**Kick-off: six-axis robot arm for heavy handling**

Integrators who build loading and spot-welding cells keep asking us for a floor-mounted six-axis industrial robot arm. They order it by payload and reach, and bolt it to plates that already exist. We plan 400 a year.

**Work**
- 100 kg at the tool flange, with the load's centre up to 150 mm off the flange's axis.
- 2,400 mm reach, from the axis of the base to the centre of the wrist.
- Stations may stand anywhere round the arm, with no dead sector.
- At least 85°/s on the three main axes and 140°/s on the three wrist axes.
- Repeatability within ±0.2 mm.
- The wrist must enter machine doors 450 mm wide.
- Three-shift duty, so weight is held at continuous ratings.

**Site**
- At most 1,300 kg, for the cranes that our customers have.
- Dust and coolant spray: IP65.
- Safety to ISO 10218-1.

**What it must fit**
- Floor plate: eight M24 bolts on a 950 mm circle, 7.5° either side of each diagonal.
- Tools: ISO 9409-1-160-6-M10.
- Our control cabinet: 400 V three-phase, 7 kW average. It has three servo drives of 11 A (26 A peak), three of 4.5 A (13 A peak) and 24 V for holding brakes. It reads joint angles over RS-422.
- Our zeroing probe, which screws onto an M20 × 1 thread. Service staff must be able to find every axis' zero on site after a motor change.

**Money**
The arm without its cabinet should sell for about €45,000, which allows a factory cost of €27,000. Tooling has to pay for itself at 400 a year.

Processes and suppliers are open. Please come back with a layout, the load cases and a list of what still needs testing.

# The design

I number the joints A1 (base) to A6 (tool flange).

**1. Reach and joint loads**

A2 stands 350 mm out from A1 and 750 mm high. The link is 1,050 mm long. The forearm is 1,000 mm long and its axis lies 45 mm under A3. Reach is 350 + 1,050 + √(1,000² + 45²) = 2,401 mm.

The flange's face is 210 mm ahead of the wrist centre. A load centred in that plane is at most √(210² + 150²) = 258 mm from the wrist centre. With 981 N of load:
- A6: 981 × 0.15 = 147 N·m.
- A4 and A5: 981 × 0.258 = 253 N·m, plus the hand.
- A3: 981 × 1.258 = 1,234 N·m, plus about 880 N·m for a wrist estimated at 90 kg.
- A2: an estimated 5,700 N·m with the arm stretched and the load on the flange's axis. The permitted offset adds about 47 N·m.

**2. Two motor sizes for six axes**

At 2 N·m per ampere, the cabinet's drives give 22 N·m (52 peak) and 9 N·m (26 peak). I buy one motor for each drive size, with brake, resolver and thermistor. A motor tailored to each axis would save some mass, but would mean six types at 400 a year each. The cost aim rules that out.

At 3,000 rpm, cycloidal reducers give:

| Axis | Ratio | Speed | Rated torque |
|---|---|---|---|
| A1 | 61 × 3 | 98°/s | 3,400 N·m |
| A2 | 185 | 97°/s | 3,450 N·m |
| A3 | 185 | 97°/s | 3,100 N·m |
| A4 | 115 | 157°/s | 830 N·m |
| A5 | 105 | 171°/s | 750 N·m |
| A6 | 75 | 240°/s | 480 N·m |

The reducers contain the joints' main bearings. At A2, 24 M16 screws hold the output: at 100 kN each they grip 24 × 100 × 0.15 × 0.148 = 53 kN·m, against a peak of 8.1.

**3. The shoulder needs help, but not ballast**

A2 is short by over 2 kN·m. A motor for the full 5,700 N·m would need 36 N·m, which the drive cannot feed. A counterweight 0.6 m behind A2 would need at least 2,300 / (9.81 × 0.6) = 390 kg, and the robot would then weigh over 1,400 kg.

So two nested springs pull on a 180 mm lever. The outer has 26 mm wire and a rate of 55 N/mm; the inner has 18 mm wire and 25 N/mm. With the link level they are squeezed 277 and 288 mm and give 22.4 kN. At 173 mm from A2 that is 3.9 kN·m. The worst remainder comes with the link partly raised, and I estimate it at 3,300 N·m.

The spring can rocks on two trunnions in dry bushes. The rod is chromed, and the can has a wiper and a membrane vent.

**4. Wrist motors behind the elbow**

Motors at the wrist would save the long shafts. But a 229 mm motor beside the 280 mm fork makes 509 mm, too wide for the door. Three 13 kg motors there would also add 39 × 9.81 × 1.35 = 516 N·m to A2, compared with the same motors behind A3.

They therefore stand on the arm's rear face. Three concentric shafts run forward: 45 mm outside, 30 mm, and a 15 mm core. A5 and A6 continue through mitre gears and toothed belts under a side cover. The wrist is 366 mm wide over its screws and plugs.

The mitre gears come before the reducers, so their backlash hardly matters. For A5, 0.12 mm on a 30 mm radius, divided by 105, is 0.008 mm at the flange. The price is coupling: turning A4 also turns A5 and A6, turning A5 also turns A6, and the controller must correct both.

**5. More than a full turn at the base**

A motor on A1's axis would push the cables outside, where they would wrap round the base. I set it 105 mm aside, on a 21-tooth pinion and a 63-tooth gear. This frees the middle for a tube of 68 mm bore.

A fixed stop cannot allow ±185°. A swinging stop is tipped over by a lug on the column and begins to halt it less than 1° beyond either limit.

**6. End stops**

Rubber buffers end A1, A2, A3 and A5. At A2 the peak torque presses with 8,100 / 0.268 = 30 kN. I estimate that a main buffer bears 90 kN and has absorbed 630 J when 20 mm is used up. A4 and A6 have software limits only.

**7. Angles and zeros**

Each motor's resolver feeds a board in the base, which sends RS-422. At each joint a sprung pin stands 2 mm clear of the next link. The probe presses it into a 90° notch at the zero.

**8. Castings**

Welded frames need many hours each, and permanent moulds need costly tools. At 400 a year, sand casting with cores gives hollow shapes from cheap patterns. Both connection boxes share one pattern.

Base, column and link are ductile iron, for stiffness. Arm, wrist and hand are aluminium A356, because every kilogram there loads A2. Most of their milled faces carry 3 mm of stock. The general wall is 10 mm in the arm and 11 mm in the link.

**Making**
- Large housings: sand cast, milled, drilled in jigs, painted.
- Shafts: turned from 42CrMo4 and ground; those that plug in are splined.
- A1 gears: hobbed from 16MnCr5 and case hardened.
- Sheet covers, lids and tray: laser cut, some bent or rolled.
- Tool flange: turned from 42CrMo4, because its threads are used again and again.
- Buffers: moulded. Lid gaskets: die cut.
- Bought: motors, reducers, mitre gears, belts, wrist pulleys, bearings, seals, connectors.

**Assembly**
1. Build the hand with its two reducers, then the wrist round it.
2. Fit the outer shaft, belts and wrist motors to the arm. Plug in the wrist; the tapered splines find their hubs as the axes are rocked. Add the A3 reducer and motor.
3. Fit the swinging stop, A1 reducer, gear and boxes to the base.
4. Lower the column, bolt it from below, add the A1 motor.
5. Fit the link with the A2 reducer, then its motor.
6. Jack the balancer to length with four M10 screws, pin it, fit its lid.
7. Hang the arm, pull in the harness, connect earths, grease the gears, find the zeros.

For service, a hatch in the base band reaches A1's buffers, and side-cover ports reach the A5 belt and its tensioner.

**Cables**

The trunk climbs the tube and the link, then loops over the elbow in a 38 mm conduit. The slack that A3 needs makes this loop stand about 610 mm beside the arm's plane, and cell builders must leave room for it.

**Check**
- Payload: to be tested. A2 keeps only about 3% at its continuous rating, on estimated masses. This is the tightest margin. Before release I must recalculate it from weighed parts; if more than 3,450 N·m remains, the balancer needs stronger springs.
- Reach: met, 2,401 mm.
- No dead sector: met, 370°.
- Speeds: met, 97°/s (85 asked) and 157°/s (140 asked) at the slowest axes.
- Repeatability: to be tested.
- 450 mm door: met, 366 mm.
- Three-shift duty: to be tested, for motor heat, spring fatigue and wear of the twisting cables. The reducers' life has still to be calculated for this duty.
- Mass: met as drawn, 1,155 kg of 1,300. The stronger stops must fit into the 145 kg left.
- IP65: to be tested.
- ISO 10218-1: missed by the mechanical stops alone. A full-speed overrun about A1 carries an estimated 2,500 J, bends the stop and calls for new parts. A5 struck at full speed needs a wrist overhaul. The controller's safe limits must brake first. Before release, the stops of A1, A2 and A3 must also be strengthened until they halt the loaded arm from full speed without them, which may cost mass, room in the base and part of A2's 3%. The model still has the unstrengthened stops. The standard's other demands are not shown here, and need a risk assessment of arm and cabinet together.
- Floor plate and tool flange: met, 950 and 160 mm circles, with eight holes for M24 at 7.5° either side of the diagonals and six M10 threads.
- Cabinet: drive currents met by the motor choice, 24 V by the motors' brakes and RS-422 by the resolver board; 7 kW average to be tested.
- Probe: met, M20 × 1 at all six joints.
- Cost: not costed. Two motor sizes, sand patterns and the shared box pattern serve it. Quotes for bought parts, castings and tooling must be set against €27,000, and the tooling's payback at 400 a year worked out, before release.
- The balancer housing has a thick middle band. I will have the first castings X-rayed there.

design.py (build123d, millimetres) builds the pieces and their assembly, and ends with product, the parts list, where each made piece names the folder of its shop programs. Its other words: bodies: what moves as one, the first standing still; joins: how the copies of a body hold; joints: a tree, each at 0 in the pose drawn; after: joints that move first; stops: copies that meet at the end of a range; loops: pins that close a linkage; couples: gears, screws, belts and cables; followers: pushed along until they touch; springs: their two ends; cables: drawn only; order: each copy with the way it comes from, and how far; show: about six seconds of the product at work; stands: false if it is held, hung or bolted down; mounted: what a wall, door or bench holds; pushed: stays until it is moved on; yearly: how many are made in a year; spec: the ratings, loads, sizes and flows of such a product; drives: what moves each axis; tools: tool points with their payload. Part 1 of 6:

FILE: design.py
"""Six-axis industrial robot: 100 kg payload, 2,400 mm reach, spring-balanced shoulder, in-line wrist."""
import math
from bisect import bisect
from collections import defaultdict, namedtuple
from functools import cache
from itertools import accumulate

from build123d import *


SHOULDER_OUT, SHOULDER_HIGH, LINK_LENGTH, FOREARM, ELBOW_DROP, HAND = 350, 750, 1050, 1000, 45, 210
BASE_TURN, LINK_LEAN, ARM_PITCH, HAND_TILT = 5.5, 49, 0.5, 11.5
RATIO = {"A1": 61, "A2": 185, "A3": 185, "A4": 115, "A5": 105, "A6": 75}  # of the reducers

# ---------------------------------------------------------------- shop standards
STOCK, FIT, PRESS, TIGHT, BOND, LEAD = 3, 0.04, 0.04, 0.012, 0.05, 1  # TIGHT: hubs and bearings on ground shafts; BOND: play for retaining compound
PITCH = {3: 0.5, 4: 0.7, 5: 0.8, 6: 1, 8: 1.25, 10: 1.5, 12: 1.75, 16: 2, 20: 2.5, 24: 3}
CLEARANCE = {3: 3.4, 4: 4.5, 5: 5.5, 6: 6.6, 8: 9, 10: 11, 12: 13.5, 16: 17.5}
COUNTERBORE = {4: 8, 5: 10, 6: 11, 8: 15, 10: 18, 12: 20, 16: 26}
HEAD = {3: 5.5, 4: 7, 5: 8.5, 6: 10, 8: 13, 10: 16, 12: 18, 16: 24}
SOCKET = {3: 2.5, 4: 3, 5: 4, 6: 5, 8: 6, 10: 8, 12: 10, 16: 14}
WASHER = (10.5, 20, 2)  # ISO 7089 for M10
# DIN 6885 keys by shaft diameter: width, height, depth in the shaft, depth in the hub (low keys on the tubes)
KEYS = {15: (5, 5, 3, 2.3), 17: (5, 5, 3, 2.3), 19: (6, 6, 3.5, 2.8), 28: (8, 7, 4, 3.3), 30: (8, 5, 3, 2.3), 45: (8, 5, 3, 2.3)}
KEY_LENGTH = {15: 14, 17: 14, 28: 28, 30: 14, 45: 20}
BEARINGS = {"6702": (15, 21, 4), "6203": (17, 40, 12), "6303": (17, 47, 14), "6802": (15, 24, 5), "6006": (30, 55, 13), "6009": (45, 75, 16),
            "6909": (45, 68, 12), "6914": (70, 100, 16), "22207": (35, 72, 28)}
STOCK_BEARINGS = ("6203", "6802")
# Circlips by shaft (DIN 471) or bore (DIN 472): groove, thickness, mean width
CIRCLIPS = {15: (14.3, 1, 1.8), 17: (16.2, 1, 1.9), 30: (28.6, 1.5, 3), 45: (42.5, 1.75, 4), 47: (49.5, 1.75, 3.8), 55: (58, 2, 4.4), 68: (71, 2.5, 5.3), 72: (75, 2.5, 5.6)}
CLIP_PLAY, SHIM, SHIMS = 0.1, 0.5, {15: 21, 17: 24, 30: 42}  # DIN 988 shims by shaft: outside
# Involute splines of module 1, centred on their flanks; a shaft of d has d - 3 teeth, and a neck in which the hob runs out.
# The flanks have a gear hob's 25 degrees in place of the 30 of DIN 5480
SPLINE_ANGLE, SPLINE_PLAY, SPLINE_LONG, SPLINE_NECK = 25, 0.04, 26, 12
HTD_8M, BELT_WIDE, PULLEY_WIDE, GROOVE = (8, 0.686, 2.2), 20, 22, (3.6, 2.65, 1)  # pitch, pitch line, back; ISO 13050 H8M: depth, root and tip radius

# ---------------------------------------------------------------- bought drives
Motor = namedtuple("Motor", "square flange spigot circle screw length stator rotor shaft shaft_length plugs")
MAIN_MOTOR = Motor(192, 16, 180, 215, 12, 185, 164, 96, 28, 45, ((72, 48, 118), (140, -12, 102)))  # plugs: power, resolver
WRIST_MOTOR = Motor(140, 14, 130, 165, 10, 205, 118, 68, 19, 45, ((150, 22, 92), (176, -17, 90)))
# Cycloidal reducers, measured from the output face
# They come sealed and filled with grease for life
Reducer = namedtuple("Reducer", "output core nose flange flange_from flange_to body length case_ring output_ring hub")
REDUCERS = {
    "A1": Reducer(364, 344, 400, 470, 60, 100, 400, 135, (440, 24, 12), (316, 18, 12), 104),
    "A2": Reducer(336, 330, 400, 490, 35, 85, 380, 130, (440, 24, 12), (296, 24, 16), 56),
    "A3": Reducer(250, 236, 284, 350, 40, 70, 284, 120, (320, 16, 12), (200, 18, 12), 56),
    "A4": Reducer(160, 150, 184, 224, 37, 55, 180, 74, (204, 20, 8), (128, 12, 8), 64),
    "A5": Reducer(156, 124, 220, 220, 4, 20, 164, 66, (198, 12, 8), (136, 20, 10), 36),
    "A6": Reducer(120, 108, 144, 184, 8, 29, 144, 66, (166, 16, 6), (72, 8, 10), 36),
}

# ---------------------------------------------------------------- base
FOOT_R, FOOT_FLAT, FOOT_REAR, FOOT_PAD, FLOOR_CIRCLE = 503, 462, 432, 42, 950
FLOOR_BOLTS, FLOOR_PIN, FLOOR_SPARE = (37.5, 52.5), 45, 61  # degrees from the middle line, in each quarter
BAND_R, BAND_LOW, BAND_HIGH, BAND_SHEET, BAND_SCREW_Z = 432, 99, 296, 1.5, 113
BAND_SCREWS = (0, 60, 120, 180)
HATCH_HALF, HATCH_TOP, HATCH_SCREWS = 26, 238, (68, 90, 112)  # the hatch in the band, over the trailing stop: degrees each side, height, angles
A1_SEAT, A1_FACE, PEDESTAL_R, BASE_UNDERSIDE = 260, 360, 245, 14
CHEEK_OUT, CHEEK_FLANGE, CHEEK_REAR, TRAY_Z, PANEL_Y, PANEL_Z, PANEL_SLOPE = 165, 26, -366, 30, -550, 204, 14
PANEL_SIZE, PANEL_SHEET, COVER_SHEET = (334, 202), 3, 2
BOX_SIZE, BOX_WALL, BOX_FLOOR, BOX_CENTRE = (135, 155, 95), 5, 8, (-80, -75)  # depth, height, width; down and behind the panel's edge
GASKET, GASKET_SQUEEZED, LID_SHEET, ENTRY_SIZE = 3, 2, 3, (36, 112)
BOARD_SIZE, BOARD_HOLES, BOARD_STAND, BOARD_WINDOW = (100, 120), (88, 108), 12, (12, 86, 3)
SWITCH_SIZE, SWITCH_Y, SWITCH_Z, BRACKET_SHEET = (140, 84, 80), -505, 228, 3
ROCKER_Y, ROCKER_Z, ROCKER_LONG, ROCKER_WIDE, ROCKER_THICK, ROCKER_TILT, ROCKER_PIN = 300, 145, 195, 50, 40, 23.5, 20  # the trailing stop of A1
ROCKER_BUFFER, ROCKER_LUG, ANVIL_WALL, ANVIL_TOP, CRADLE_OUT, CRADLE_SILL = 110, (30, 315), 27, 257, 340, 180  # the lug on the column: width, foot
TRUNK_Y, TRUNK_Z, GROMMET_LONG, POST_FOOT = -290, 100, 20, 50

# ---------------------------------------------------------------- rotating column
DISC_R, DISC_LOW, DISC_TOP, DISC_NOTCH = 460, 312, 332, 325
FLOOR_LOW, FLOOR_TOP, COLUMN_WALL = 404, 420, 12
CROWN_R, SIDE_Y, REAR_FLAT_Y, PAD_Y, PAD_X, PAD_Z = 1650, -292, -252, -299, (-71, 79), (470, 635)
BARREL_R, BARREL_END, BARREL_ROUND, A2_FACE, A2_WALL = 235, -40, 45, -70, 36
FAR_WALL = (4, 24)
SIDE_EDGE = ((-330, 954), (-235, 920), (-160, 855), (-100, 803), (-30, 760), (50, 722), (150, 690), (250, 675), (345, 662))
FAR_EDGE = ((-165, 958), (-100, 910), (40, 825), (180, 742), (290, 692))
WINDOW = ((-350, 930), (-478, 878), (-531, 750), (-478, 624), (-390, 583), (-290, 578), (-180, 600), (-140, 645), (-148, 720), (-185, 805), (-255, 892))
REAR_TOP, REAR_KNEE, REAR_FOOT = (396, 628), (441, 443), (435, 336)
CAP_AT, CAP_D, CAP_HOLE = (385, 398), 104, 80
CAM_RING = ((410, 312), (410, 304), (440, 304), (440, 243), (451, 243), (451, 251), (445, 251), (445, 257), (451, 257), (451, 265), (445, 265),
            (445, 271), (451, 271), (451, 279), (445, 279), (445, 285), (451, 285), (451, 293), (446, 293), (446, 312))
CAM_RING_JOINT, CAM_RING_GAP, CAM_SCREW_R, CAM_SCREWS = 72, 0.2, 424, (10, 63, 117, 170)
A1_MOTOR_ANGLE, A1_MOTOR_Z, GEAR_MODULE, PINION_TEETH, CENTRE_TEETH, GEAR_WIDTH, BACKLASH = -85, 521, 2.5, 21, 63, 28, 0.15
TUBE_D, TUBE_TRACK, TUBE_BORE, TUBE_LOW, TUBE_TOP = 76, 80, 68, 215, 428

# ---------------------------------------------------------------- balancer
TRUNNION, TRUNNION_D, BALANCER_Y, BALANCER_HALF, LEVER, LEVER_ANGLE = (320, 630), 25, 195, 158, 180, -99
CAN_FRONT, CAN_REAR, CAN_HALF, CAN_CORNER, CAN_R, CAN_WALL, CAN_END = -340, 195, 140, 90, 150, 9, 24
CAN_COVER, CAN_LID, ROD_D, ROD_THREAD, EYE_REACH, EYE_WIDE, SEAT_X = 15, 4, 40, 24, 95, 40, 122
SPRINGS = {"Outer spring": (26, 250, 7.25, 562), "Inner spring": (18, 178, 10, 545)}  # wire, outside, coils, free length; the ends are ground
SEAT_STEP, BUSH_D, BUSH_LENGTH, PIN_FACE, PIN_DEEP, LEVER_CHEEK = 28, 44, 90, 168, 30, (220, 254)
ROD_BUSH, WIPER, TRUNNION_BUSH, TRUNNION_SHIM = 40, (48, 5), (28, 15, 35, 1.5), 4  # length; outside, width; outside, length, flange, its thickness

# ---------------------------------------------------------------- link arm (x along it, y as the product's)
LINK_FACE, LINK_WALL, HUB_Y, HUB_FLANGE, A3_FACE, HEAD_WALL, HEAD_R = 150, 11, 15, 36, 170, 28, 150
# x, outer y, low z, high z
LINK_ROWS = ((-140, 338, -121, 202), (60, 338, -120, 200), (280, 332, -116, 188), (560, 320, -119, 166), (820, 304, -125, 151), (1050, 284, -132, 140))
LINK_HOLE, LINK_PAD = (594, 22), (742, 3)
TOOTH_Y, TOOTH_ARC, TEETH = (31, 92), 12, {131: (274, 258), -47: (288, 288)}  # the stop teeth of A2 by angle: tip radius at both ends
# Buffers stand on cast lugs, under a degree beyond each end of the range: their radius, their y, and the angles of their two tops
A2_STOP, A3_STOP = (268, 60, (-42.3, -15.7)), (230, 126, (146.7, 199.3))

# ---------------------------------------------------------------- arm housing (origin on the A4 axis, under A3)
ARM_FRONT, ARM_REAR, ARM_WALL, ARM_REAR_WALL, TUBE_R = -484, 250, 10, 22, 112
# x, half width, half height, fullness of the section
ARM_ROWS = ((ARM_FRONT - STOCK, 112, 112, 2), (-415, 108, 113, 2.1), (-335, 99, 118, 2.4), (-240, 91, 134, 3), (-140, 86, 160, 3.7),
            (-40, 83, 188, 4.4), (60, 81, 213, 5.2), (160, 79, 233, 6), (ARM_REAR + STOCK, 78, 243, 7))
MOTOR_PITCH, A3_MOTOR_Y, A3_MOTOR_TURN, A3_SEAT, BULKHEAD = 160, -62, 7, 100, (96, 116)
ARM_COVER_X, ARM_COVER_Y, ARM_COVER_D, ARM_COVER_HOLE = -330, -97, 104, 92
ARM_BOSSES, ARM_PLUGS = ((-280, 112), (-280, -112)), ((-42, -113), (62, -113), (-195, 110))
ARM_LUGS, CLAMP_SPOTS, CONDUIT_D = ((-220, 210), (160, 260)), ((-158, 124), (178, 106)), 38
OUTER_SHAFT, MIDDLE_SHAFT, CORE_D, CORE_LONG = (45, 36), (30, 21), 15, 997
CORE_RELIEF, CORE_SPLINE = 14.9, 16  # the core is relieved between its seats, so that its bearings slide along it freely
ARM_PULLEY_TEETH, A4_BELT_X, A5_BELT_X, MOTOR_SLIDE = 36, 170, 198, 2.5

# ---------------------------------------------------------------- wrist (origin at its centre)
A4_FACE, NECK_R, FORK, FORK_OUT, FORK_THROAT, CASE_FACE, CASE_DEEP = 319, 92, (-108, 100), -160, 134, 120, 66
# x, low y, high y, half height, fullness
WRIST_ROWS = ((-6, -159, 112, 88, 7), (70, -158, 112, 92, 6), (145, -139, 112, 93, 4.6), (215, -103, 108, 92, 3), (268, -93, 97, 91, 2.25), (A4_FACE + STOCK, -91, 91, 91, 2))
CROSS_X = {"A5": 265, "A6": 185}  # the two cross shafts
BELT_Y, WRIST_PULLEY_TEETH, WRIST_BELTS = {"A5": 151, "A6": 122}, 28, {"A5": 760, "A6": 600}
ROLLER_SCREWS, ROLLER_TEETH, ROLLER_THROW, ROLLER_SINK = {"A5": (67, 30.5), "A6": (110, 28.5)}, 24, 5, 9  # the tension rollers
MITRE_MODULE, MITRE_TEETH, MITRE_FACE, MITRE_BACK, MITRE_BACKLASH = 2.5, 24, 12, 45, 0.12
CARRIER_Y, CARRIER_BOSS, CARRIER_NOSE, CROSS_BEARINGS = 108, 66, 47, (50, 109)  # the outer faces of each cross shaft's two bearings
TRACK_RINGS, CROSS_SEAL_Y, LIP_SEAL = {17: 22, 30: 35}, 112, 7  # by shaft, the hardened ring on which its seal runs; the seals' place and width
LIP_SEALS = {22: 47, 30: 47, 35: 55}  # DIN 3760, by track: the bore
CORE_BEARING_X, NOSE_BEARING_X, TUBE_BEARING_X, MIDDLE_BEARING_X, WAVE_WASHER = 199, 272, 312, 760, 1.5
WRIST_CAP_Y, WRIST_CAP_D, WRIST_CAP_HOLE, A5_COVER_D, A5_PILOT = -100, 80, 68, 110, 70
DRUM_R, DRUM_HALF, A6_SEAT, A6_FACE, SLEEVE_D, SLEEVE_NOSE = 110, 88, -145, -174, 70, 48
FLANGE_D, FLANGE_CIRCLE, FLANGE_PILOT = 200, 160, 100  # ISO 9409-1-160-6-M10
FLANGE_GROOVE = (188, 19, 25)
BUFFER, BUFFER_SPOTS = (64, 40, 36), ((-17, 0), (17, 0))
WRIST_BUFFER, WRIST_BUFFER_SPOTS = (140, 40, 12), ((-55, 0), (55, 0))  # the hand's neck strikes it between its screws
A5_STOP, BUFFER_CHANNEL = (32, 105, 125), (156, 40, 6)  # its seat's lean, and its place from A5 across and along the seat; width, height, corner

# ---------------------------------------------------------------- zeroing gauges: a sprung pin, which the probe presses into a notch on the next link
GAUGE_PLATE, GAUGE_SCREW, GAUGE_PIN, GAUGE_GAP, GAUGE_STROKE = (54, 36, 5), 19, 4, 2, 4
# Each gauge's seat and each notch's face is machined, and a notch on a casting lies on a pad that stands proud of all that the pin passes.
TRACK, NOTCH_D, GAUGE_SPRING = 26, 6, (0.6, 6.5, 4.5, 13)  # from the plate's seat to the notch's face; wire, outside, coils, free length
GAUGE_AT = {"A1": (386, -61), "A2": (257, -35), "A3": (260, 252), "A5": (108, -90)}  # radius and angle about the axis
NOTCH_Y, NOTCH_R = {"A2": 27, "A3": 97, "A5": CASE_FACE - TRACK}, {"A4": 83, "A6": 68}
CLOCKED_AT = {"A4 housing": 80, "A4": 64, "A6": 48}  # the radius of the dowel that clocks each of these joints
DIAMOND_LAND, DIAMOND_WAIST = 0.2, 0.75  # the head of a clocking dowel, in diameters: the width of its two lands, and its width between them
A6_STUB = 17 - 2 * TIGHT  # the input stub of the A6 reducer, a sliding fit in its mitre gear


# ================================================================ modelling helpers
ADD, CUT, KEEP = Mode.ADD, Mode.SUBTRACT, Mode.INTERSECT
UP = (Align.CENTER, Align.CENTER, Align.MIN)
WAYS = {"+x": (1, 0, 0), "-x": (-1, 0, 0), "+y": (0, 1, 0), "-y": (0, -1, 0), "+z": (0, 0, 1), "-z": (0, 0, -1)}
CENTRE = ((0, 0),)

# A pattern of holes that enter through a face, and a round or oblong face that is milled down to its floor.
Holes = namedtuple("Holes", "name face spots d depth thread bore sink ream pitch cone", defaults=(0, 0, 0, False, 0, 0))
Seat = namedtuple("Seat", "name floor d rise inner fit spots lead", defaults=(0, False, CENTRE, True))
Pad = namedtuple("Pad", "name floor size rise corner", defaults=(10,))


def facing(way, x=0, y=0, z=0, turn=0):
    """The plane through a point that looks one way, turned about that way."""
    across = Vector(0, 1, 0) if way[1] == "x" else Vector(1, 0, 0)
    return Plane((x, y, z), across.rotate(Axis((0, 0, 0), WAYS[way]), turn), WAYS[way])


def polar(r, angle):
    return r * math.cos(math.radians(angle)), r * math.sin(math.radians(angle))


def ring(circle, count, start=0):
    return tuple(polar(circle / 2, start + 360 * k / count) for k in range(count))


def bolt_ring(spec):
    """The spots of a reducer's (circle, count, thread), half a pitch off the middle line."""
    return ring(spec[0], spec[1], 180 / spec[1])


def corners(wide, high):
    return tuple((a * wide / 2, b * high / 2) for a, b in ((1, 1), (-1, 1), (-1, -1), (1, -1)))


def tapped(name, face, spots, thread, depth):
    return Holes(name, face, spots, thread - PITCH[thread], depth, thread)


def tapped_through(name, face, spots, thread, depth):
    return Holes(name, face, spots, thread, depth, thread)


def cleared(name, face, spots, thread, depth, sink=0):
    return Holes(name, face, spots, CLEARANCE[thread], depth, 0, COUNTERBORE[thread] if sink else 0, sink)


def bore(name, floor, d, rise):
    """A cored bore, finished to size, with a lead-in."""
    return Seat(name, floor, d, rise, max(d - 4 * STOCK, 0), True)


def spigot(d):
    """A spigot for a milled bore of this size: its play grows with the bore's tolerance."""
    return round(d - 0.07 - d / 2500, 2)


def seat_of(size):
    """The H7 bore of a bearing's outer ring."""
    return BEARINGS[size][1]


def width_of(size):
    return BEARINGS[size][2]


def outline(points):
    """A closed outline; a third number rounds that corner."""
    with BuildSketch() as sketch:
        Polygon(*[p[:2] for p in points], align=None)
        for p in points:
            if len(p) > 2:
                fillet(sketch.vertices().sort_by_distance((p[0], p[1], 0))[0], p[2])
    return sketch.sketch


def oblong(wide, high, corner=0, at=(0, 0)):
    return outline([(at[0] + x, at[1] + y, corner)[:3 if corner else 2] for x, y in corners(wide, high)])


def discs(d, spots=CENTRE):
    with BuildSketch() as sketch:
        with Locations(*spots):
            Circle(d / 2)
    return sketch.sketch


def prism(sketch, on, depth, mode=ADD):
    extrude(on * sketch, depth, dir=on.z_dir, mode=mode)


def post(on, d, height, mode=ADD, spots=CENTRE):
    prism(discs(d, spots), on, height, mode)


def block(x, y, z, mode=ADD):
    with Locations((x[0], y[0], z[0])):
        Box(x[1] - x[0], y[1] - y[0], z[1] - z[0], align=Align.MIN, mode=mode)


def turned(profile, on=Plane.XY, mode=ADD, arc=360):
    """Revolves (radius, height) corners about a plane's normal."""
    revolve(Plane(on.origin, on.x_dir, -on.y_dir) * outline(profile), Axis(on.origin, on.z_dir), arc, mode=mode)


def spindle(profile):
    with BuildPart() as part:
        turned(profile)
    return part.part


def sleeve(inside, outside, low, high, edge=0):
    """The profile of a plain ring, with its outer edges broken."""
    r, R = inside / 2, outside / 2
    return [(r, low), (R - edge, low), (R, low + edge), (R, high - edge), (R - edge, high), (r, high)] if edge else [(r, low), (R, low), (R, high), (r, high)]


def pitch_of(holes):
    return holes.pitch or PITCH[holes.thread]


def pilot_depth(holes):
    """How deep a blind tapped hole is drilled."""
    return holes.depth + 3 * pitch_of(holes)


def drill(*patterns):
    """Cuts patterns of holes: plain, counterbored, countersunk or tapped."""
    cutters = []
    for holes in patterns:
        r = holes.d / 2
        if holes.thread > holes.d:
            deep = pilot_depth(holes)
            profile = [(holes.thread / 2, 1), (holes.thread / 2, -holes.depth), (r, -holes.depth), (r, -deep), (0, -deep - 0.6 * r)]
        elif holes.bore:
            profile = [(holes.bore / 2, 1), (holes.bore / 2, -holes.sink), (r, -holes.sink), (r, -holes.depth), (0, -holes.depth)]
        elif holes.cone:
            profile = [(holes.cone / 2 + 1, 1), (r, r - holes.cone / 2), (r, -holes.depth), (0, -holes.depth)]
        else:
            profile = [(r, 1), (r, -holes.depth), (0, -holes.depth)]
        cutter = spindle([(0, 1), *profile]).solid()
        cutters += [holes.face.location * Pos(*spot) * cutter for spot in holes.spots]
    add(cutters, mode=CUT)


def machine(*faces):
    """Cuts the milled seats and pads of a piece."""
    for face in faces:
        if isinstance(face, Pad):
            prism(oblong(*face.size, face.corner), face.floor, face.rise, CUT)
            continue
        r, R, top = face.inner / 2, face.d / 2, face.rise
        mouth = [(R, top - LEAD), (R + LEAD, top), (R + LEAD, top + 0.5), (r, top + 0.5)] if face.fit and face.lead else [(R, top), (r, top)]
        cutter = spindle([(r, 0), (R, 0), *mouth]).solid()
        add([face.floor.location * Pos(*spot) * cutter for spot in face.spots], mode=CUT)


def keyway(d, low, high):
    """Cuts the keyway of a hub, toward +x."""
    wide, _, _, deep = KEYS[d]
    block((0, d / 2 + deep), (-wide / 2, wide / 2), (low, high), CUT)


def key_seat(d, z):
    """The pocket of a key in a shaft along z."""
    return Pad("key seat", Plane((d / 2 - KEYS[d][2], 0, z), (0, 0, 1), (1, 0, 0)), (KEY_LENGTH[d], KEYS[d][0]), KEYS[d][2] + 1, KEYS[d][0] / 2)


def cut_key_seats(seats):
    for seat in seats:
        prism(slot(*seat.size), seat.floor, seat.rise, CUT)


def slot(length, wide):
    with BuildSketch() as sketch:
        SlotOverall(length, wide)
    return sketch.sketch


def clip_span(d, face, side):
    """The groove of a circlip that lies on a face: above it (side 1) or below (-1)."""
    return sorted((face - side * CLIP_PLAY, face + side * CIRCLIPS[d][1]))


def clip_groove(d, face, side, at=(0, 0)):
    groove = CIRCLIPS[d][0]
    turned(sleeve(*((groove, d + 2) if groove < d else (d - 2, groove)), *clip_span(d, face, side)), facing("+z", *at), CUT)


def involute_outline(teeth, module, pressure, thinner, root_r, tip_r):
    """Involute teeth, one of them on +x."""
    pitch_r = module * teeth / 2
    base_r = pitch_r * math.cos(math.radians(pressure))

    def half(r):
        involute = lambda a: math.tan(a) - a
        return math.degrees((math.pi * module / 2 - thinner) / (2 * pitch_r) + involute(math.radians(pressure)) - involute(math.acos(min(base_r / r, 1))))
    radii = [max(base_r, root_r) + (tip_r - max(base_r, root_r)) * k / 4 for k in range(5)]
    with BuildSketch() as wheel:
        with BuildLine():
            for k in range(teeth):
                mid, step = 360 * k / teeth, 360 / teeth
                for side in (-1, 1):
                    flank = [polar(r, mid + side * half(r)) for r in radii]
                    Spline(*flank) if module > 1 else ThreePointArc(*flank[::2])
                    if base_r > root_r:
                        Line(polar(root_r, mid + side * half(root_r)), polar(base_r, mid + side * half(base_r)))
                ThreePointArc(polar(tip_r, mid - half(tip_r)), polar(tip_r, mid), polar(tip_r, mid + half(tip_r)))
                ThreePointArc(polar(root_r, mid + half(root_r)), polar(root_r, mid + step / 2), polar(root_r, mid + step - half(root_r)))
        make_face()
    return wheel.sketch


def spline_teeth(d):
    return d - 3


def spline_tip(d):
    return spline_teeth(d) + 2


def spline_root(d):
    return spline_teeth(d) - 2.5


def hub_bore(d):
    """The bore of a splined hub, over its teeth."""
    return spline_teeth(d) - 1


def hub_spline(d):
    return involute_outline(spline_teeth(d), 1, SPLINE_ANGLE, 0, hub_bore(d) / 2, spline_tip(d) / 2 + 0.15)


def spline_hub(d, low, high):
    prism(hub_spline(d), Plane.XY.offset(low), high - low, CUT)


def section(x, y0, y1, half, fullness):
    """A rounded outline across x, from y0 to y1: fullness 2 is an ellipse, 7 nearly an oblong."""
    y, wide, edges = (y0 + y1) / 2, (y1 - y0) / 2, []
    for high in (half, -half):
        turns = [k * math.pi / 400 for k in range(401)]
        fine = [Vector(x, y + wide * math.copysign(abs(math.cos(t)) ** (2 / fullness), math.cos(t)),
                       high * (math.sin(t) ** (2 / fullness) if 0 < t < 3.14 else 0)) for t in turns]
        run = [0, *accumulate((b - a).length for a, b in zip(fine, fine[1:]))]
        spots = [(bisect(run, s := run[-1] * k / 20) - 1, s) for k in range(1, 20)]
        points = [fine[0], *(fine[i] + (fine[i + 1] - fine[i]) * ((s - run[i]) / (run[i + 1] - run[i])) for i, s in spots), fine[-1]]
        ways = [Vector(0, 0, way * math.copysign(run[-1] / 20, high)) for way in (1, -1)]
        edges.append(Edge.make_spline(points, ways, parameters=list(range(21)), scale=False))
    return Face(Wire(edges))


# ================================================================ where the links stand
BASE = Rot(0, 0, BASE_TURN)
COLUMN = Location()
LINK = Pos(-SHOULDER_OUT, 0, SHOULDER_HIGH) * Rot(0, -LINK_LEAN, 0)
ELBOW = (LINK * Pos(LINK_LENGTH, 0, 0)).position
ARM = Pos(ELBOW) * Rot(0, -ARM_PITCH, 0) * Pos(0, 0, -ELBOW_DROP)
WRIST = ARM * Pos(-FOREARM, 0, 0)
SWING = WRIST * Rot(0, -HAND_TILT, 0)
LEVER_AT = polar(LEVER, LEVER_ANGLE)
EYE = (LINK * Pos(LEVER_AT[0], BALANCER_Y, LEVER_AT[1])).position
EYE_X = -math.hypot(TRUNNION[0] - EYE.X, TRUNNION[1] - EYE.Z)
BALANCER = Pos(TRUNNION[0], BALANCER_Y, TRUNNION[1]) * Rot(0, -math.degrees(math.atan2(TRUNNION[1] - EYE.Z, TRUNNION[0] - EYE.X)), 0)
A1, A2, A3, A4, A5, A6 = REDUCERS.values()
MAIN_SCREWS, WRIST_SCREWS = ring(MAIN_MOTOR.circle, 4, 45), ring(WRIST_MOTOR.circle, 4, 45)


GAUGE_SCREWS = ring(2 * GAUGE_SCREW, 2)


def gauge_holes(face, wall):
    """The three tapped holes of a zeroing gauge; its pin goes on through the wall."""
    return tapped_through("gauge", face, CENTRE, 12, wall), tapped("gauge plate", face, GAUGE_SCREWS, 6, 9)


def gauge_seat(face, margin=3):
    return Pad("gauge seat", face, (GAUGE_PLATE[0] + 2 * margin, GAUGE_PLATE[1] + 2 * margin), STOCK + 1, 10 if margin > 1 else 0)


def gauge_stock(face):
    """What a casting carries on a gauge's seat, to be milled off."""
    prism(oblong(*GAUGE_PLATE[:2], 3), face.offset(-1), STOCK + 1)


def clocking(face, joint):
    return Holes("clocking dowel", face, ((CLOCKED_AT[joint], 0),), 8, 11, ream=True)


def earth_seat(face, spots=CENTRE):
    """A face that is left bare for an earth lug."""
    return Seat("earth seat", face, 28, STOCK + 1, spots=spots)


def notch(face, at=(0, 0)):
    """The 90 degree notch that lies under a gauge's pin at the axis' zero."""
    return Holes("zeroing notch", face, (at,), 1.5, 4, cone=NOTCH_D)


def gauge_spot(axis, turn=0):
    return polar(GAUGE_AT[axis][0], GAUGE_AT[axis][1] + turn)


def buffer_holes(face, spots=BUFFER_SPOTS):
    return tapped("buffer", face, spots, 8, 15)


def buffer_seats(x, z, stop, upright=False):
    """The two faces of a stop lug about an axis along y; each buffer's top is radial."""
    r, y, angles = stop
    seats = []
    for angle, side in zip(angles, (-1, 1)):
        out, ahead = (Vector(a, 0, b) for a, b in (polar(1, angle), polar(1, angle + 90 * side)))
        seats.append(Plane(Vector(x, y, z) + out * r - ahead * BUFFER[2], (0, 1, 0) if upright else out, ahead))
    return seats


def seat_edge(seat, low, high):
    """Two corners, in x and z, of a buffer's seat."""
    out = seat.y_dir if abs(seat.x_dir.Y) > 0.5 else seat.x_dir
    return [((p := seat.origin + out * along).X, p.Z) for along in (low, high)]


def grease_holes(face, spots, wall):
    """For DIN 906 plugs, to fill and to drain. A measured charge of semi-fluid grease fills two thirds of the room; the air left holds it under 0.25 bar when warm."""
    return tapped_through("grease plugs", face, spots, 10, wall)._replace(pitch=1)


# ================================================================ base
PANEL = Plane((0, PANEL_Y, PANEL_Z), (1, 0, 0), (0, -polar(1, PANEL_SLOPE)[0], polar(1, PANEL_SLOPE)[1]))
PANEL_SCREWS = tuple((side * (CHEEK_OUT - CHEEK_FLANGE / 2), down) for side in (-1, 1) for down in (-20, -152))
TOP_SCREWS = tuple((side * (CHEEK_OUT - CHEEK_FLANGE / 2), y) for side in (-1, 1) for y in (-505, -440))
TRAY_SCREWS = tuple((x, y) for x in (-130, 130) for y in (-384, -416))
EARTH_FACE, EARTH_SCREWS = facing("+z", z=TRAY_Z + 4), tuple((x, -330) for x in (-95, -55, 95))  # for the leads from the motor box, to the column and to the link arm
BOX_SCREWS, BOX_PORT = corners(68, 84), (42, 118)
LID_SCREWS = corners(BOX_SIZE[0] - 15, BOX_SIZE[1] - 16)
# Each box stands on its cheek, with y up the panel.
BOX_PLANES = {side: Plane(PANEL.from_local_coords((side * CHEEK_OUT, *BOX_CENTRE)), PANEL.z_dir * -side, (side, 0, 0)) for side in (-1, 1)}


def quarters(*angles):
    return tuple((a * x, b * y) for x, y in (polar(FLOOR_CIRCLE / 2, 90 - angle) for angle in angles) for a in (1, -1) for b in (1, -1))


def radial(r, angle, z):
    return Plane((*polar(r, angle), z), (0, 0, 1), (*polar(1, angle), 0))


PAD_ANGLE = (FLOOR_BOLTS[0] + FLOOR_SPARE) / 2
CLIP_SHEET, CLIP_TAB = 1.5, 17
TRUNK_CLIP = facing("+z", TUBE_BORE / 2 + CLIP_TAB, TRUNK_Y, TRUNK_Z - TUBE_BORE / 2 - CLIP_SHEET - 0.3, 90)
POST_SEAT, POST_HIGH = facing("+z", *gauge_spot("A1", -90), POST_FOOT), DISC_TOP - TRACK - POST_FOOT
ROCKER_PIVOT = facing("+y", 0, CRADLE_OUT, ROCKER_Z)
BASE_UNDER = (Seat("foot", facing("-z"), 2 * FOOT_R + 10, STOCK + 1, 810),)
BASE_TOP = (
    Seat("reducer face", facing("+z", z=A1_SEAT), 2 * PEDESTAL_R + 10, STOCK + 1, A1.body - 4 * STOCK),
    bore("reducer bore", facing("+z", z=A1_SEAT - 37), A1.body, 37),
    Pad("tray seat", facing("+z", 0, -400, TRAY_Z), (2 * CHEEK_OUT + 8, 86), STOCK + 1),
    earth_seat(EARTH_FACE, EARTH_SCREWS),
    Seat("post seat", POST_SEAT, 48, STOCK + 1),
    Seat("bolt seats", facing("+z", z=FOOT_PAD - 1), 46, 8, spots=quarters(*FLOOR_BOLTS)),
    Seat("floor holes", facing("+z", z=-0.5), 26, FOOT_PAD, spots=quarters(*FLOOR_BOLTS)),  # for eight M24
    Seat("locating holes", facing("+z", z=-0.5), 32, FOOT_PAD + 2, spots=quarters(FLOOR_PIN)),
)
BASE_HOLES = (
    Holes("levelling", facing("+z", z=FOOT_PAD), quarters(FLOOR_SPARE), 22, FOOT_PAD + STOCK + 1),
    tapped("reducer", facing("+z", z=A1_SEAT), bolt_ring(A1.case_ring), 12, 24),
    tapped_through("tray", facing("+z", z=TRAY_Z), TRAY_SCREWS, 8, TRAY_Z + 1), tapped_through("earth lugs", EARTH_FACE, EARTH_SCREWS, 8, 21),
    tapped("harness clamp", TRUNK_CLIP, CENTRE, 8, 16), tapped("notch post", POST_SEAT, CENTRE, 16, 22),
    Holes("trailing stop", ROCKER_PIVOT, CENTRE, ROCKER_PIN, 91, ream=True),
    *(tapped_through("band", radial(BAND_R - BAND_SHEET, angle, BAND_SCREW_Z), CENTRE, 6, 16) for angle in BAND_SCREWS + HATCH_SCREWS),
)


def bolt_pocket():
    """The curved pocket in which the floor bolts of one quarter sit, about +x."""
    half = (FLOOR_SPARE - FLOOR_BOLTS[0]) / 2 + 1.5
    with BuildSketch() as pocket:
        with BuildLine():
            for r, bulge in ((FLOOR_CIRCLE / 2 - 23, -1), (FLOOR_CIRCLE / 2 + 23, 1)):
                ThreePointArc(polar(r, -half), (r + bulge, 0), polar(r, half))
            for side in (1, -1):
                ThreePointArc(polar(FLOOR_CIRCLE / 2 - 23, side * half), polar(FLOOR_CIRCLE / 2, side * (half + 2.6)), polar(FLOOR_CIRCLE / 2 + 23, side * half))
        make_face()
    return pocket.sketch


def rocker_cradle():
    """Two anvils behind the band, on which the trailing stop's buffers land, and the cheeks for its pin; the outer cheek is open over the buffers."""
    def vee(wall, low, high):
        half = lambda z: (ROCKER_WIDE / 2 + BUFFER[2]) / polar(1, ROCKER_TILT)[0] + (z - ROCKER_Z) * math.tan(math.radians(ROCKER_TILT)) + wall
        return outline([(half(low), low), (half(high), high), (-half(high), high), (-half(low), low)])
    slot_out = ROCKER_Y + ROCKER_THICK / 2 + 1
    with BuildPart() as cradle:
        prism(vee(ANVIL_WALL, 24, ANVIL_TOP), facing("-y", y=CRADLE_OUT), CRADLE_OUT - 190)
        prism(vee(0, 40, ANVIL_TOP + 5), facing("-y", y=slot_out), 140, CUT)
        prism(vee(-14, CRADLE_SILL, ANVIL_TOP + 5), facing("-y", y=CRADLE_OUT), CRADLE_OUT - slot_out, CUT)
        post(ROCKER_PIVOT.offset(2 * ROCKER_Y - slot_out - CRADLE_OUT), 56, -50)
        post(Plane.XY, 2 * PEDESTAL_R - 8, 300, CUT)
    return cradle.part


@cache
def base_casting():
    seat_r = BAND_R - BAND_SHEET - 0.3
    with BuildPart() as base:
        # foot ring, tray and pedestal
        turned([(412, -STOCK), (FOOT_R, -STOCK), (FOOT_R - 1, 50, 8), (456, 60, 12), (441, BAND_LOW - 1, 3), (seat_r, BAND_LOW - 1), (seat_r, 126), (416, 126),
                (416, 28, 10), (PEDESTAL_R, 28, 16), (PEDESTAL_R, A1_SEAT + STOCK), (A1.body / 2 - STOCK, A1_SEAT + STOCK), (A1.body / 2 - STOCK, 224),
                (PEDESTAL_R - 16, 224, 8), (PEDESTAL_R - 16, BASE_UNDERSIDE, 30), (412, BASE_UNDERSIDE)])
        # sloping flats between the four pads
        flat = outline([(FOOT_FLAT, -10), (FOOT_FLAT, 24), (437, BAND_LOW), (520, BAND_LOW), (520, -10)])
        for angle in (0, 90, 180):
            prism(flat, Plane((*polar(300, angle + 90), 0), (*polar(1, angle), 0), (*polar(1, angle - 90), 0)), 600, CUT)
        block((-300, 300), (-520, -FOOT_REAR), (-10, 130), CUT)
        for middle in (90 - PAD_ANGLE, 90 + PAD_ANGLE, 270 - PAD_ANGLE, 270 + PAD_ANGLE):
            prism(bolt_pocket(), facing("+z", z=FOOT_PAD, turn=middle), 40, CUT)
        for angle in range(0, 360, 60):
            prism(outline([(PEDESTAL_R - 4, 24), (420, 24), (420, 56), (PEDESTAL_R - 4, 170)]), Plane((*polar(6, angle + 90), 0), (*polar(1, angle), 0), (*polar(1, angle - 90), 0)), 12)
        # the way for the harness, with a pad for the connector tray and bosses for the earth leads
        block((-CHEEK_OUT - 14, CHEEK_OUT + 14), (-FOOT_REAR - 1, -360), (28, 130), CUT)
        block((-CHEEK_OUT, CHEEK_OUT), (-FOOT_REAR, CHEEK_REAR + 4), (20, TRAY_Z + STOCK))
        post(EARTH_FACE.offset(STOCK), 24, -16, spots=EARTH_SCREWS)
        prism(oblong(130, 120, 30, (0, TRUNK_Z)), facing("-y", y=-200), 60, CUT)
        # bosses for the harness clamp and the notch post, and the cradle of the trailing stop
        post(TRUNK_CLIP, 26, 20 - TRUNK_CLIP.origin.Z)
        post(POST_SEAT.offset(STOCK), 40, 20 - POST_FOOT - STOCK)
        add(rocker_cradle())
    return base.part


def make_base_frame():
    with BuildPart() as base:
        add(base_casting())
        machine(*BASE_UNDER, *BASE_TOP)
        drill(*BASE_HOLES)
    return base.part


# The trailing stop: the column's lug tips it on to one anvil or the other, so that A1 ends a degree beyond 185 either way
ROCKER_SEATS = tuple(Plane((side * ROCKER_WIDE / 2, ROCKER_BUFFER, ROCKER_THICK / 2), (0, 1, 0), (side, 0, 0)) for side in (1, -1))
ROCKER_HOLES = (Holes("pivot", facing("+z", z=ROCKER_THICK), CENTRE, ROCKER_PIN + 0.5, ROCKER_THICK), *(buffer_holes(seat) for seat in ROCKER_SEATS))


def rocker_outline():
    with BuildSketch() as rocker:
        with Locations((0, ROCKER_LONG / 2)):
            SlotCenterToCenter(ROCKER_LONG, ROCKER_WIDE, rotation=90)
    return rocker.sketch


def make_trailing_stop():
    with BuildPart() as rocker:
        prism(rocker_outline(), Plane.XY, ROCKER_THICK)
        drill(*ROCKER_HOLES)
    return rocker.part


POST_PROFILE = [(0, -18), (6.5, -18), (8, -16.5), (8, 0), (15, 0), (15, POST_HIGH - 1), (14, POST_HIGH), (0, POST_HIGH)]
POST_RELIEF = (12.8, -4, 0)
POST_HOLES = (notch(facing("+z", z=POST_HIGH)), Holes("tommy bar", facing("+x", 15, 0, POST_HIGH - 30), CENTRE, 8, 30))


def make_notch_post():
    """Stands behind the band, and holds the notch of A1 under the column's disc."""
    with BuildPart() as stalk:
        turned(POST_PROFILE)
        turned(sleeve(POST_RELIEF[0], 18, *POST_RELIEF[1:]), mode=CUT)
        drill(*POST_HOLES)
    return stalk.part


BAND_NOTCH, BAND_GAP = math.degrees(math.asin((CHEEK_OUT + 3) / (BAND_R - BAND_SHEET))), 0.1  # degrees each side of the seam


def make_base_band():
    with BuildPart() as band:
        turned(sleeve(2 * (BAND_R - BAND_SHEET), 2 * BAND_R, BAND_LOW, BAND_HIGH), facing("+z", turn=BAND_GAP - 90), arc=360 - 2 * BAND_GAP)
        turned(sleeve(800, 900, 0, PANEL_Z + 4), facing("+z", turn=-BAND_NOTCH - 90), CUT, 2 * BAND_NOTCH)
        turned(sleeve(800, 900, 0, HATCH_TOP + 1), facing("+z", turn=90 - HATCH_HALF - BAND_GAP), CUT, 2 * (HATCH_HALF + BAND_GAP))
        drill(*(cleared("band", radial(BAND_R, angle, BAND_SCREW_Z), CENTRE, 6, 3) for angle in BAND_SCREWS))
    return band.part


def make_band_hatch():
    """It comes straight off, below the cam ring. Behind it, each buffer of A1 is unscrewed while the stop lies on the other."""
    with BuildPart() as hatch:
        turned(sleeve(2 * (BAND_R - BAND_SHEET), 2 * BAND_R, BAND_LOW, HATCH_TOP), facing("+z", turn=90 - HATCH_HALF), arc=2 * HATCH_HALF)
        drill(*(cleared("hatch", radial(BAND_R, angle, BAND_SCREW_Z), CENTRE, 6, 3) for angle in HATCH_SCREWS))
    return hatch.part


# The connector tray: a floor, two cheeks that carry the boxes, and flanges for the plate and the top cover
BEND = 2 * BRACKET_SHEET  # outside radius


def behind_panel(z):
    """Where the flat of a cheek ends, at a height."""
    return PANEL_Y + (BEND - (PANEL_Z - z) * polar(1, PANEL_SLOPE)[1]) / polar(1, PANEL_SLOPE)[0], z


CHEEK = ((CHEEK_REAR, TRAY_Z + BEND), (CHEEK_REAR, PANEL_Z - BEND), behind_panel(PANEL_Z - BEND), behind_panel(TRAY_Z + BEND))
TOP_FLANGE, FRONT_FLANGE = (-518, -426), (-164, -10)
CLINCH_HOLE = 8.7  # for self-clinching nuts M6
TRAY_HOLES = (Holes("connector plate", PANEL, PANEL_SCREWS, CLINCH_HOLE, BRACKET_SHEET), Holes("top cover", facing("+z", z=PANEL_Z), TOP_SCREWS, CLINCH_HOLE, BRACKET_SHEET),
              *(Holes("box", place, BOX_SCREWS, CLINCH_HOLE, BRACKET_SHEET) for place in BOX_PLANES.values()))
TRAY_FEET = cleared("base", facing("+z", z=TRAY_Z + BRACKET_SHEET), TRAY_SCREWS, 8, BRACKET_SHEET)

def bent_edge(side, reach):
    """A quarter bend inward from a cheek, and the flange behind it, whose outer face lies at 0."""
    t, x = BRACKET_SHEET, CHEEK_OUT
    return outline([(side * p[0], *p[1:]) for p in ((x, -BEND - 1), (x, 0, BEND), (x - reach, 0), (x - reach, -t), (x - t, -t, t), (x - t, -BEND - 1))])


def make_connector_tray():
    with BuildPart() as tray:
        for side, place in BOX_PLANES.items():
            prism(outline(CHEEK), facing("+x", side * (CHEEK_OUT - BRACKET_SHEET / 2) - BRACKET_SHEET / 2), BRACKET_SHEET)
            prism(bent_edge(side, CHEEK_OUT), facing("+y", y=CHEEK[3][0] + 4, z=TRAY_Z), CHEEK_REAR - CHEEK[3][0] - 4)
            prism(bent_edge(side, CHEEK_FLANGE), facing("-y", y=TOP_FLANGE[1], z=PANEL_Z), TOP_FLANGE[1] - TOP_FLANGE[0])
            prism(bent_edge(side, CHEEK_FLANGE), Plane(PANEL.from_local_coords((0, FRONT_FLANGE[1], 0)), (1, 0, 0), -PANEL.y_dir), FRONT_FLANGE[1] - FRONT_FLANGE[0])
            prism(oblong(*ENTRY_SIZE, 4), place, -BRACKET_SHEET, CUT)
        drill(TRAY_FEET, *TRAY_HOLES)
    return tray.part


BOARD_WAYS = tuple((-11, 15 * k - 37.5) for k in range(6))
BOARD_PLUGS = tuple((38, y + math.copysign(2.5, y)) for _, y in BOARD_WAYS)  # the cables come up through the board, and turn down into their sockets
BOARD_SCREWS, EARTH_ENTRY = (*corners(*BOARD_HOLES), (BOARD_HOLES[0] / 2, 0)), (-9, 48)
POWER_D, SIGNAL_D, EARTH_D = (13, 13, 13, 10, 10, 10), 7, 6
MODULES = tuple(17 * k - 42.5 for k in range(6))
ENTRIES = {"Motor cable entry": (*((d, [(2.5, y)]) for d, y in zip(POWER_D, MODULES)), (EARTH_D, [EARTH_ENTRY])), "Resolver cable entry": ((SIGNAL_D, BOARD_WAYS),)}


def make_cable_entry(name):
    """Membrane plate for a 24-pole cut-out: it snaps into a cheek from inside the tray, and seals and grips each cable."""
    (wide, high), t = ENTRY_SIZE, BRACKET_SHEET
    with BuildPart() as entry:
        prism(oblong(wide + 10, high + 10, 6), Plane.XY.offset(-t), -4)
        prism(oblong(wide - 0.2, high - 0.2, 4), Plane.XY.offset(-t), t + 0.1)
        loft([Plane.XY.offset(z) * oblong(wide + more, high + more, 4 + more / 2) for z, more in ((0.1, 0.8), (4, -2))], ruled=True)
        prism(oblong(wide - 4, high - 4, 2), Plane.XY.offset(-t), 10, CUT)
        for d, spots in ENTRIES[name]:
            post(Plane.XY, d + 0.2, -10, CUT, spots)
    return entry.part


PANEL_PLUGS = {26: ((50, -38), (0, -158), (52, -158)), 30: ((-58, -58),)}


def panel_outline():
    wide, high = PANEL_SIZE
    with BuildSketch() as plate:
        add(oblong(wide, high, 3, (0, -high / 2)))
        for d, spots in ((CLEARANCE[6], PANEL_SCREWS), (58, ((14, -98),)), (30, ((80, -98),)), (22, ((-4, -38),)), *PANEL_PLUGS.items()):
            add(discs(d, spots), mode=CUT)
        with Locations((80, -98), *PANEL_PLUGS[30]):
            add(discs(3.4, corners(31, 31)), mode=CUT)
        add(discs(3.4, [(14 + x, y - 98) for x, y in ring(70, 4)]), mode=CUT)
        with Locations((-130, -65), (130, -65)):
            add(discs(3, corners(40, 66)), mode=CUT)  # pilot holes for further connectors
        with Locations(*[(x, -high) for x in (-130, 97, 131)]):
            SlotOverall(64, 13, rotation=90, mode=CUT)  # earth straps
    return plate.sketch


def make_connector_plate():
    with BuildPart() as plate:
        extrude(panel_outline(), PANEL_SHEET, dir=(0, 0, 1))
    return plate.part


def make_blanking_plug(hole):
    """Snaps into a spare hole of the connector plate."""
    r = hole / 2
    return spindle([(0, 2), (r + 1, 2), (r + 3, 0.8), (r + 3, 0), (r - 0.1, 0), (r - 0.1, -PANEL_SHEET - 0.1), (r + 0.4, -PANEL_SHEET - 0.3), (r - 1, -7), (r - 2, -7), (r - 2, 0), (0, 0)])


BRACKET_SCREWS = tuple((x, SWITCH_Y + y) for x, y in corners(184, 40))
SWITCH_SCREWS = tuple((x, SWITCH_Y + y) for x, y in corners(90, 44))


def top_cover_outline():
    with BuildSketch() as cover:
        add(oblong(2 * CHEEK_OUT, 148, 2, (0, PANEL_Y + 1 + 74)))
        Circle(BAND_R + 2, mode=CUT)
        add(discs(CLEARANCE[6], TOP_SCREWS + BRACKET_SCREWS), mode=CUT)
    return cover.sketch


def make_top_cover():
    with BuildPart() as cover:
        extrude(top_cover_outline(), COVER_SHEET, dir=(0, 0, 1))
    return cover.part


BRACKET_HALF, BRACKET_FOOT, BRACKET_DEEP, BRACKET_HIGH = 72, 106, 70, SWITCH_Z - PANEL_Z - COVER_SHEET


def make_switch_bracket():
    t, a, b, h = BRACKET_SHEET, BRACKET_HALF, BRACKET_FOOT, BRACKET_HIGH
    half = [(a - t, h - t, t), (a - t, 0, 2 * t), (b, 0), (b, t), (a, t, t), (a, h, 2 * t)]
    with BuildPart() as bracket:
        prism(outline(half + [(-p[0], *p[1:]) for p in half[::-1]]), facing("-y", y=SWITCH_Y + BRACKET_DEEP / 2), BRACKET_DEEP)
        drill(cleared("feet", facing("+z", z=t), BRACKET_SCREWS, 6, t), cleared("switch", facing("+z", z=h), SWITCH_SCREWS, 6, t))
    return bracket.part


def make_range_switch():
    """Three-track plunger switch, with its connector. The user sets cams in the ring to suit the cell; none is fitted."""
    wide, deep, high = SWITCH_SIZE
    front = facing("-y", 0, SWITCH_Y - deep / 2, high / 2)
    with BuildPart() as switch:
        prism(oblong(wide, deep, 5, (0, SWITCH_Y)), Plane.XY, high)
        post(facing("-y", y=-453), 10, 12, spots=[(0, z - SWITCH_Z) for z in (254, 268, 282)])
        prism(oblong(62, 76, 4), front, 8)
        prism(oblong(44, 60, 6), front, 36)
        prism(oblong(44, 70, 10, (12, 0)), front.offset(20), 10)  # the connector's locking lever
        prism(oblong(7, 52, 2, (26.5, 0)), front.offset(20), 10, CUT)
        for way, side in (("+x", 1), ("-x", -1)):  # the covers of its terminals
            cover = facing(way, side * (wide / 2 + 3), SWITCH_Y + 14, high / 2)
            prism(oblong(36, 60, 4), cover, -3)
            sunk_screws(cover, ((0, -21), (0, 21)), 4)
        prism(oblong(34, 50, 4), front.offset(26), 10, CUT)
        post(front.offset(26), 3, 8, spots=[(x, y) for x in (-8, 8) for y in (-16, -8, 0, 8, 16)])
        post(Plane.XY, 6, 12, CUT, SWITCH_SCREWS)
    return switch.part


LUG_PALM, LUG_MOUTH, LUG_D, LOCK_WASHERS = 2, 24, 8, {4: (4.3, 8, 0.5), 8: (8.4, 15, 0.8)}


def make_earth_lug():
    """Crimped ring lug for M8."""
    barrel = facing("+y", 0, -LUG_MOUTH, LUG_D / 2)
    with BuildPart() as lug:
        post(Plane.XY, 16, LUG_PALM)
        block((-3, 3), (-12, 0), (0, LUG_PALM))
        post(barrel, LUG_D, 14)
        post(barrel, 6, 10, CUT)
        post(Plane.XY, 8.4, LUG_PALM, CUT)
    return lug.part


def make_lock_washer(d):
    """DIN 6798 A, pressed flat."""
    inside, outside, thick = LOCK_WASHERS[d]
    return spindle(sleeve(inside, outside, 0, thick))


def box_front(side):
    return Plane((-side * BOX_SIZE[0] / 2, 0, BOX_SIZE[2] / 2), (0, 0, -side), (-side, 0, 0))


X30_SCREWS, X31_AT, PROBE_AT, SPARE_AT, BOX_DRAFT, SOCKET_WALL = corners(32, 130), (-12, -40), (18, -38), (2, 38), 1.5, 12
# The earth bar stands on two bosses in the motor box: its width, length and height
EARTH_BAR, BAR_SCREWS, BAR_WAYS = (10, 120, 9), BOARD_SCREWS[1:3], tuple(8.5 * k - 42.5 for k in range(11))
BOX_RIM = (Pad("rim", facing("+z", z=BOX_SIZE[2]), (BOX_SIZE[0] + 20, BOX_SIZE[1] + 20), STOCK + 1),
           Seat("screw seats", facing("+z", z=BOX_FLOOR), 16, 2, spots=BOX_SCREWS))
BOX_BACK = (Pad("back", facing("-z"), (BOX_SIZE[0] + 20, BOX_SIZE[1] + 20), STOCK + 1),)
BOX_FRONT = {side: (Pad("front", box_front(side).offset(-3), (BOX_SIZE[2] + 20, BOX_SIZE[1] + 20), 4),) for side in (-1, 1)}
BOX_FRONT[-1] += (Pad("connector window", box_front(-1).offset(-SOCKET_WALL - 4), (34, 112), SOCKET_WALL + 4, 6),)
BOX_HOLES = (cleared("feet", facing("+z", z=BOX_FLOOR), BOX_SCREWS, 6, BOX_FLOOR), tapped("lid", facing("+z", z=BOX_SIZE[2]), LID_SCREWS, 4, 12))
MOTOR_BOX_HOLES = (*BOX_HOLES, tapped("earth bar", facing("+z", z=BOX_FLOOR + BOARD_STAND), BAR_SCREWS, 4, 9),
                   tapped_through("connector", box_front(-1).offset(-3), X30_SCREWS, 4, SOCKET_WALL))
RESOLVER_BOX_HOLES = (*BOX_HOLES, tapped("board", facing("+z", z=BOX_FLOOR + BOARD_STAND), BOARD_SCREWS, 3, 8),
                      tapped_through("sockets", box_front(1).offset(-3), (X31_AT, SPARE_AT), 20, SOCKET_WALL)._replace(pitch=1.5),
                      tapped_through("probe socket", box_front(1).offset(-3), (PROBE_AT,), 12, SOCKET_WALL)._replace(pitch=1))


def drafted(wide, high, corner, low, top):
    """A block with rounded corners that has this size at its top, and is smaller at its foot."""
    less = (top - low) * math.tan(math.radians(BOX_DRAFT))
    with BuildPart() as solid:
        loft([Plane.XY.offset(low) * oblong(wide - 2 * less, high - 2 * less, corner - less), Plane.XY.offset(top) * oblong(wide, high, corner)], ruled=True)
    return solid.part


@cache
def box_casting():
    """Both boxes come from one pattern; its end walls are thick enough to take a connector."""
    deep, high, wide = BOX_SIZE
    with BuildPart() as room:
        add(drafted(deep - 2 * SOCKET_WALL, high - 2 * BOX_WALL, 9, BOX_FLOOR + 1, wide + 4))
        fillet(room.edges().group_by(Axis.Z)[0], 3)
    with BuildPart() as box:
        add(drafted(deep, high, 7, -2, wide + 2))
        add(room.part, mode=CUT)
        for spot in BOARD_SCREWS:
            turned([(0, 0), (5.3, 0), (5, BOARD_STAND), (0, BOARD_STAND)], facing("+z", *spot, BOX_FLOOR))
        add(drafted(*BOX_PORT, 6, -3, BOX_FLOOR + 2), mode=CUT)
    return box.part


def make_motor_box():
    with BuildPart() as box:
        add(box_casting())
        machine(*BOX_RIM, *BOX_BACK, *BOX_FRONT[-1])
        drill(*MOTOR_BOX_HOLES)
    return box.part


def make_resolver_box():
    with BuildPart() as box:
        add(box_casting())
        machine(*BOX_RIM, *BOX_BACK, *BOX_FRONT[1])
        drill(*RESOLVER_BOX_HOLES)
    return box.part


def lid_outline():
    with BuildSketch() as lid:
        add(oblong(BOX_SIZE[0] - 3, BOX_SIZE[1], 7))
        add(discs(CLEARANCE[4], LID_SCREWS), mode=CUT)
    return lid.sketch


def make_box_lid():
    with BuildPart() as lid:
        extrude(lid_outline(), LID_SHEET, dir=(0, 0, 1))
    return lid.part


GASKET_SIZE, GASKET_WINDOW, DISTANCE_RING = (BOX_SIZE[0] - 3, BOX_SIZE[1], 7), (BOX_SIZE[0] - 2 * SOCKET_WALL, BOX_SIZE[1] - 2 * BOX_WALL, 12), 6


def make_lid_gasket():
    """Drawn as cut: the lid squeezes it by a third, down to the distance rings, which takes 260 N."""
    with BuildPart() as gasket:
        prism(oblong(*GASKET_SIZE), Plane.XY, GASKET)
        prism(oblong(*GASKET_WINDOW), Plane.XY, GASKET, CUT)
        post(Plane.XY, DISTANCE_RING, GASKET, CUT, LID_SCREWS)
    return gasket.part


def make_distance_ring():
    return spindle(sleeve(4.2, DISTANCE_RING, 0, GASKET_SQUEEZED))


def make_resolver_board():
    """Its sockets face the lid; the plugs pass through its window."""
    with BuildPart() as board:
        prism(oblong(*BOARD_SIZE), Plane.XY, 1.6)
        prism(oblong(*BOARD_WINDOW, (BOARD_WAYS[0][0], 0)), Plane.XY, 1.6, CUT)
        post(Plane.XY, 3.2, 1.6, CUT, BOARD_SCREWS)
    return board.part


def make_earth_bar():
    """Brass terminal bar: each way is a cross hole under a captive screw."""
    wide, long, high = EARTH_BAR
    x = BAR_SCREWS[0][0]
    with BuildPart() as bar:
        prism(oblong(wide, long, at=(x, 0)), Plane.XY, high)
        post(Plane.XY.offset(high), 6, 3, spots=[(x, y) for y in BAR_WAYS])
        prism(oblong(1, long, at=(x, 0)), Plane.XY.offset(high + 1.5), 2, CUT)
        post(facing("+x", x - wide / 2, 0, high / 2), 5.5, wide, CUT, [(y, 0) for y in BAR_WAYS])
        post(Plane.XY, CLEARANCE[4], high, CUT, BAR_SCREWS)
    return bar.part


def make_motor_connector():
    """Heavy-duty bulkhead connector, size 24 B, with a module for each motor: three contacts for its phases and two for its brake."""
    with BuildPart() as connector:
        prism(oblong(44, 142, 3), Plane.XY, 5)
        prism(oblong(42, 118, 4), Plane.XY, 28)
        prism(oblong(30, 106, 6), Plane.XY.offset(-16), 52)
        for y in MODULES:
            prism(oblong(24, 13, 2, (0, y)), Plane.XY.offset(36), -12, CUT)
        post(Plane.XY.offset(24), 3.5, 9, spots=[(x, y - 2.5) for x in (-8, 0, 8) for y in MODULES])
        post(Plane.XY.offset(24), 1.6, 9, spots=[(x, y + 3.5) for x in (-4, 4) for y in MODULES])
        post(Plane.XY, CLEARANCE[4], 5, CUT, X30_SCREWS)
    return connector.part


def make_data_connector():
    """M23 angled bulkhead socket on an M20 x 1.5 thread."""
    with BuildPart() as socket:
        turned([(0, -12), (10, -12), (10, 0), (14, 0), (14, 5), (11, 5), (11, 32, 5), (0, 32)])
        turned([(0, 0), (10.5, 0), (10.5, 18), (13, 18), (13, 48), (9, 48), (9, 38), (0, 38)], facing("+y", z=20))
    return socket.part


def make_gauge_socket():
    """Capped socket for the electronic zeroing probe, on an M12 x 1 thread."""
    return spindle([(0, -12), (6, -12), (6, 0), (9, 0), (9, 3), (6, 3), (6, 5), (7.5, 5), (7.5, 16, 2), (0, 16)])


# ================================================================ rotating column
def on_shoulder(way, y):
    return facing(way, -SHOULDER_OUT, y, SHOULDER_HIGH)


def slope(low, high):
    return math.degrees(math.atan2(high[1] - low[1], high[0] - low[0]))


A1_MOTOR = facing("+z", *polar(GEAR_MODULE * (PINION_TEETH + CENTRE_TEETH) / 2, A1_MOTOR_ANGLE), A1_MOTOR_Z)
A1_GAUGE = facing("+z", *gauge_spot("A1"), DISC_TOP, 20)
A2_NOTCH = facing("+y", gauge_spot("A2", 90)[0] - SHOULDER_OUT, NOTCH_Y["A2"], gauge_spot("A2", 90)[1] + SHOULDER_HIGH)
COLUMN_EARTH = facing("+z", 20, 150, FLOOR_TOP + 2)
STOP_PLATE = facing("+z", -198, -12, 968)
STOP_SCREWS = ((-12, -17), (-12, 17))
A2_BUFFERS = buffer_seats(-SHOULDER_OUT, SHOULDER_HIGH, A2_STOP, True)
PINION_SEAT = (400, 418)
LOOP_CLIP = facing("+z", -140, 186, 449, 118)
COLUMN_PLUGS = grease_holes(facing("+z", z=FLOOR_TOP), ((122, -22), (-60, 108)), FLOOR_TOP - FLOOR_LOW)
LIFTING_EYES = (facing("+z", -225, -215, 946), facing("+z", 352, -208, 670))
BARREL_WALL, BARREL_SCREWS = on_shoulder("-y", A2_FACE - 24), (polar(198, 211), polar(198, 257))
WALL_BOSS = facing("-y", -131, -48, 902)
# The rear cover's upper panel: origin on the knee, x up the slope, y across.
REAR = Plane((REAR_KNEE[0], 0, REAR_KNEE[1]), (REAR_TOP[0] - REAR_KNEE[0], 0, REAR_TOP[1] - REAR_KNEE[1]), (REAR_TOP[1] - REAR_KNEE[1], 0, REAR_KNEE[0] - REAR_TOP[0]))
REAR_SCREWS, REAR_SIDE_SCREW = ((30, -14), (170, -14)), ((388, 598),)
SIDE_PLATE_SCREWS = ((328, 352), (372, 459), (400, 459))
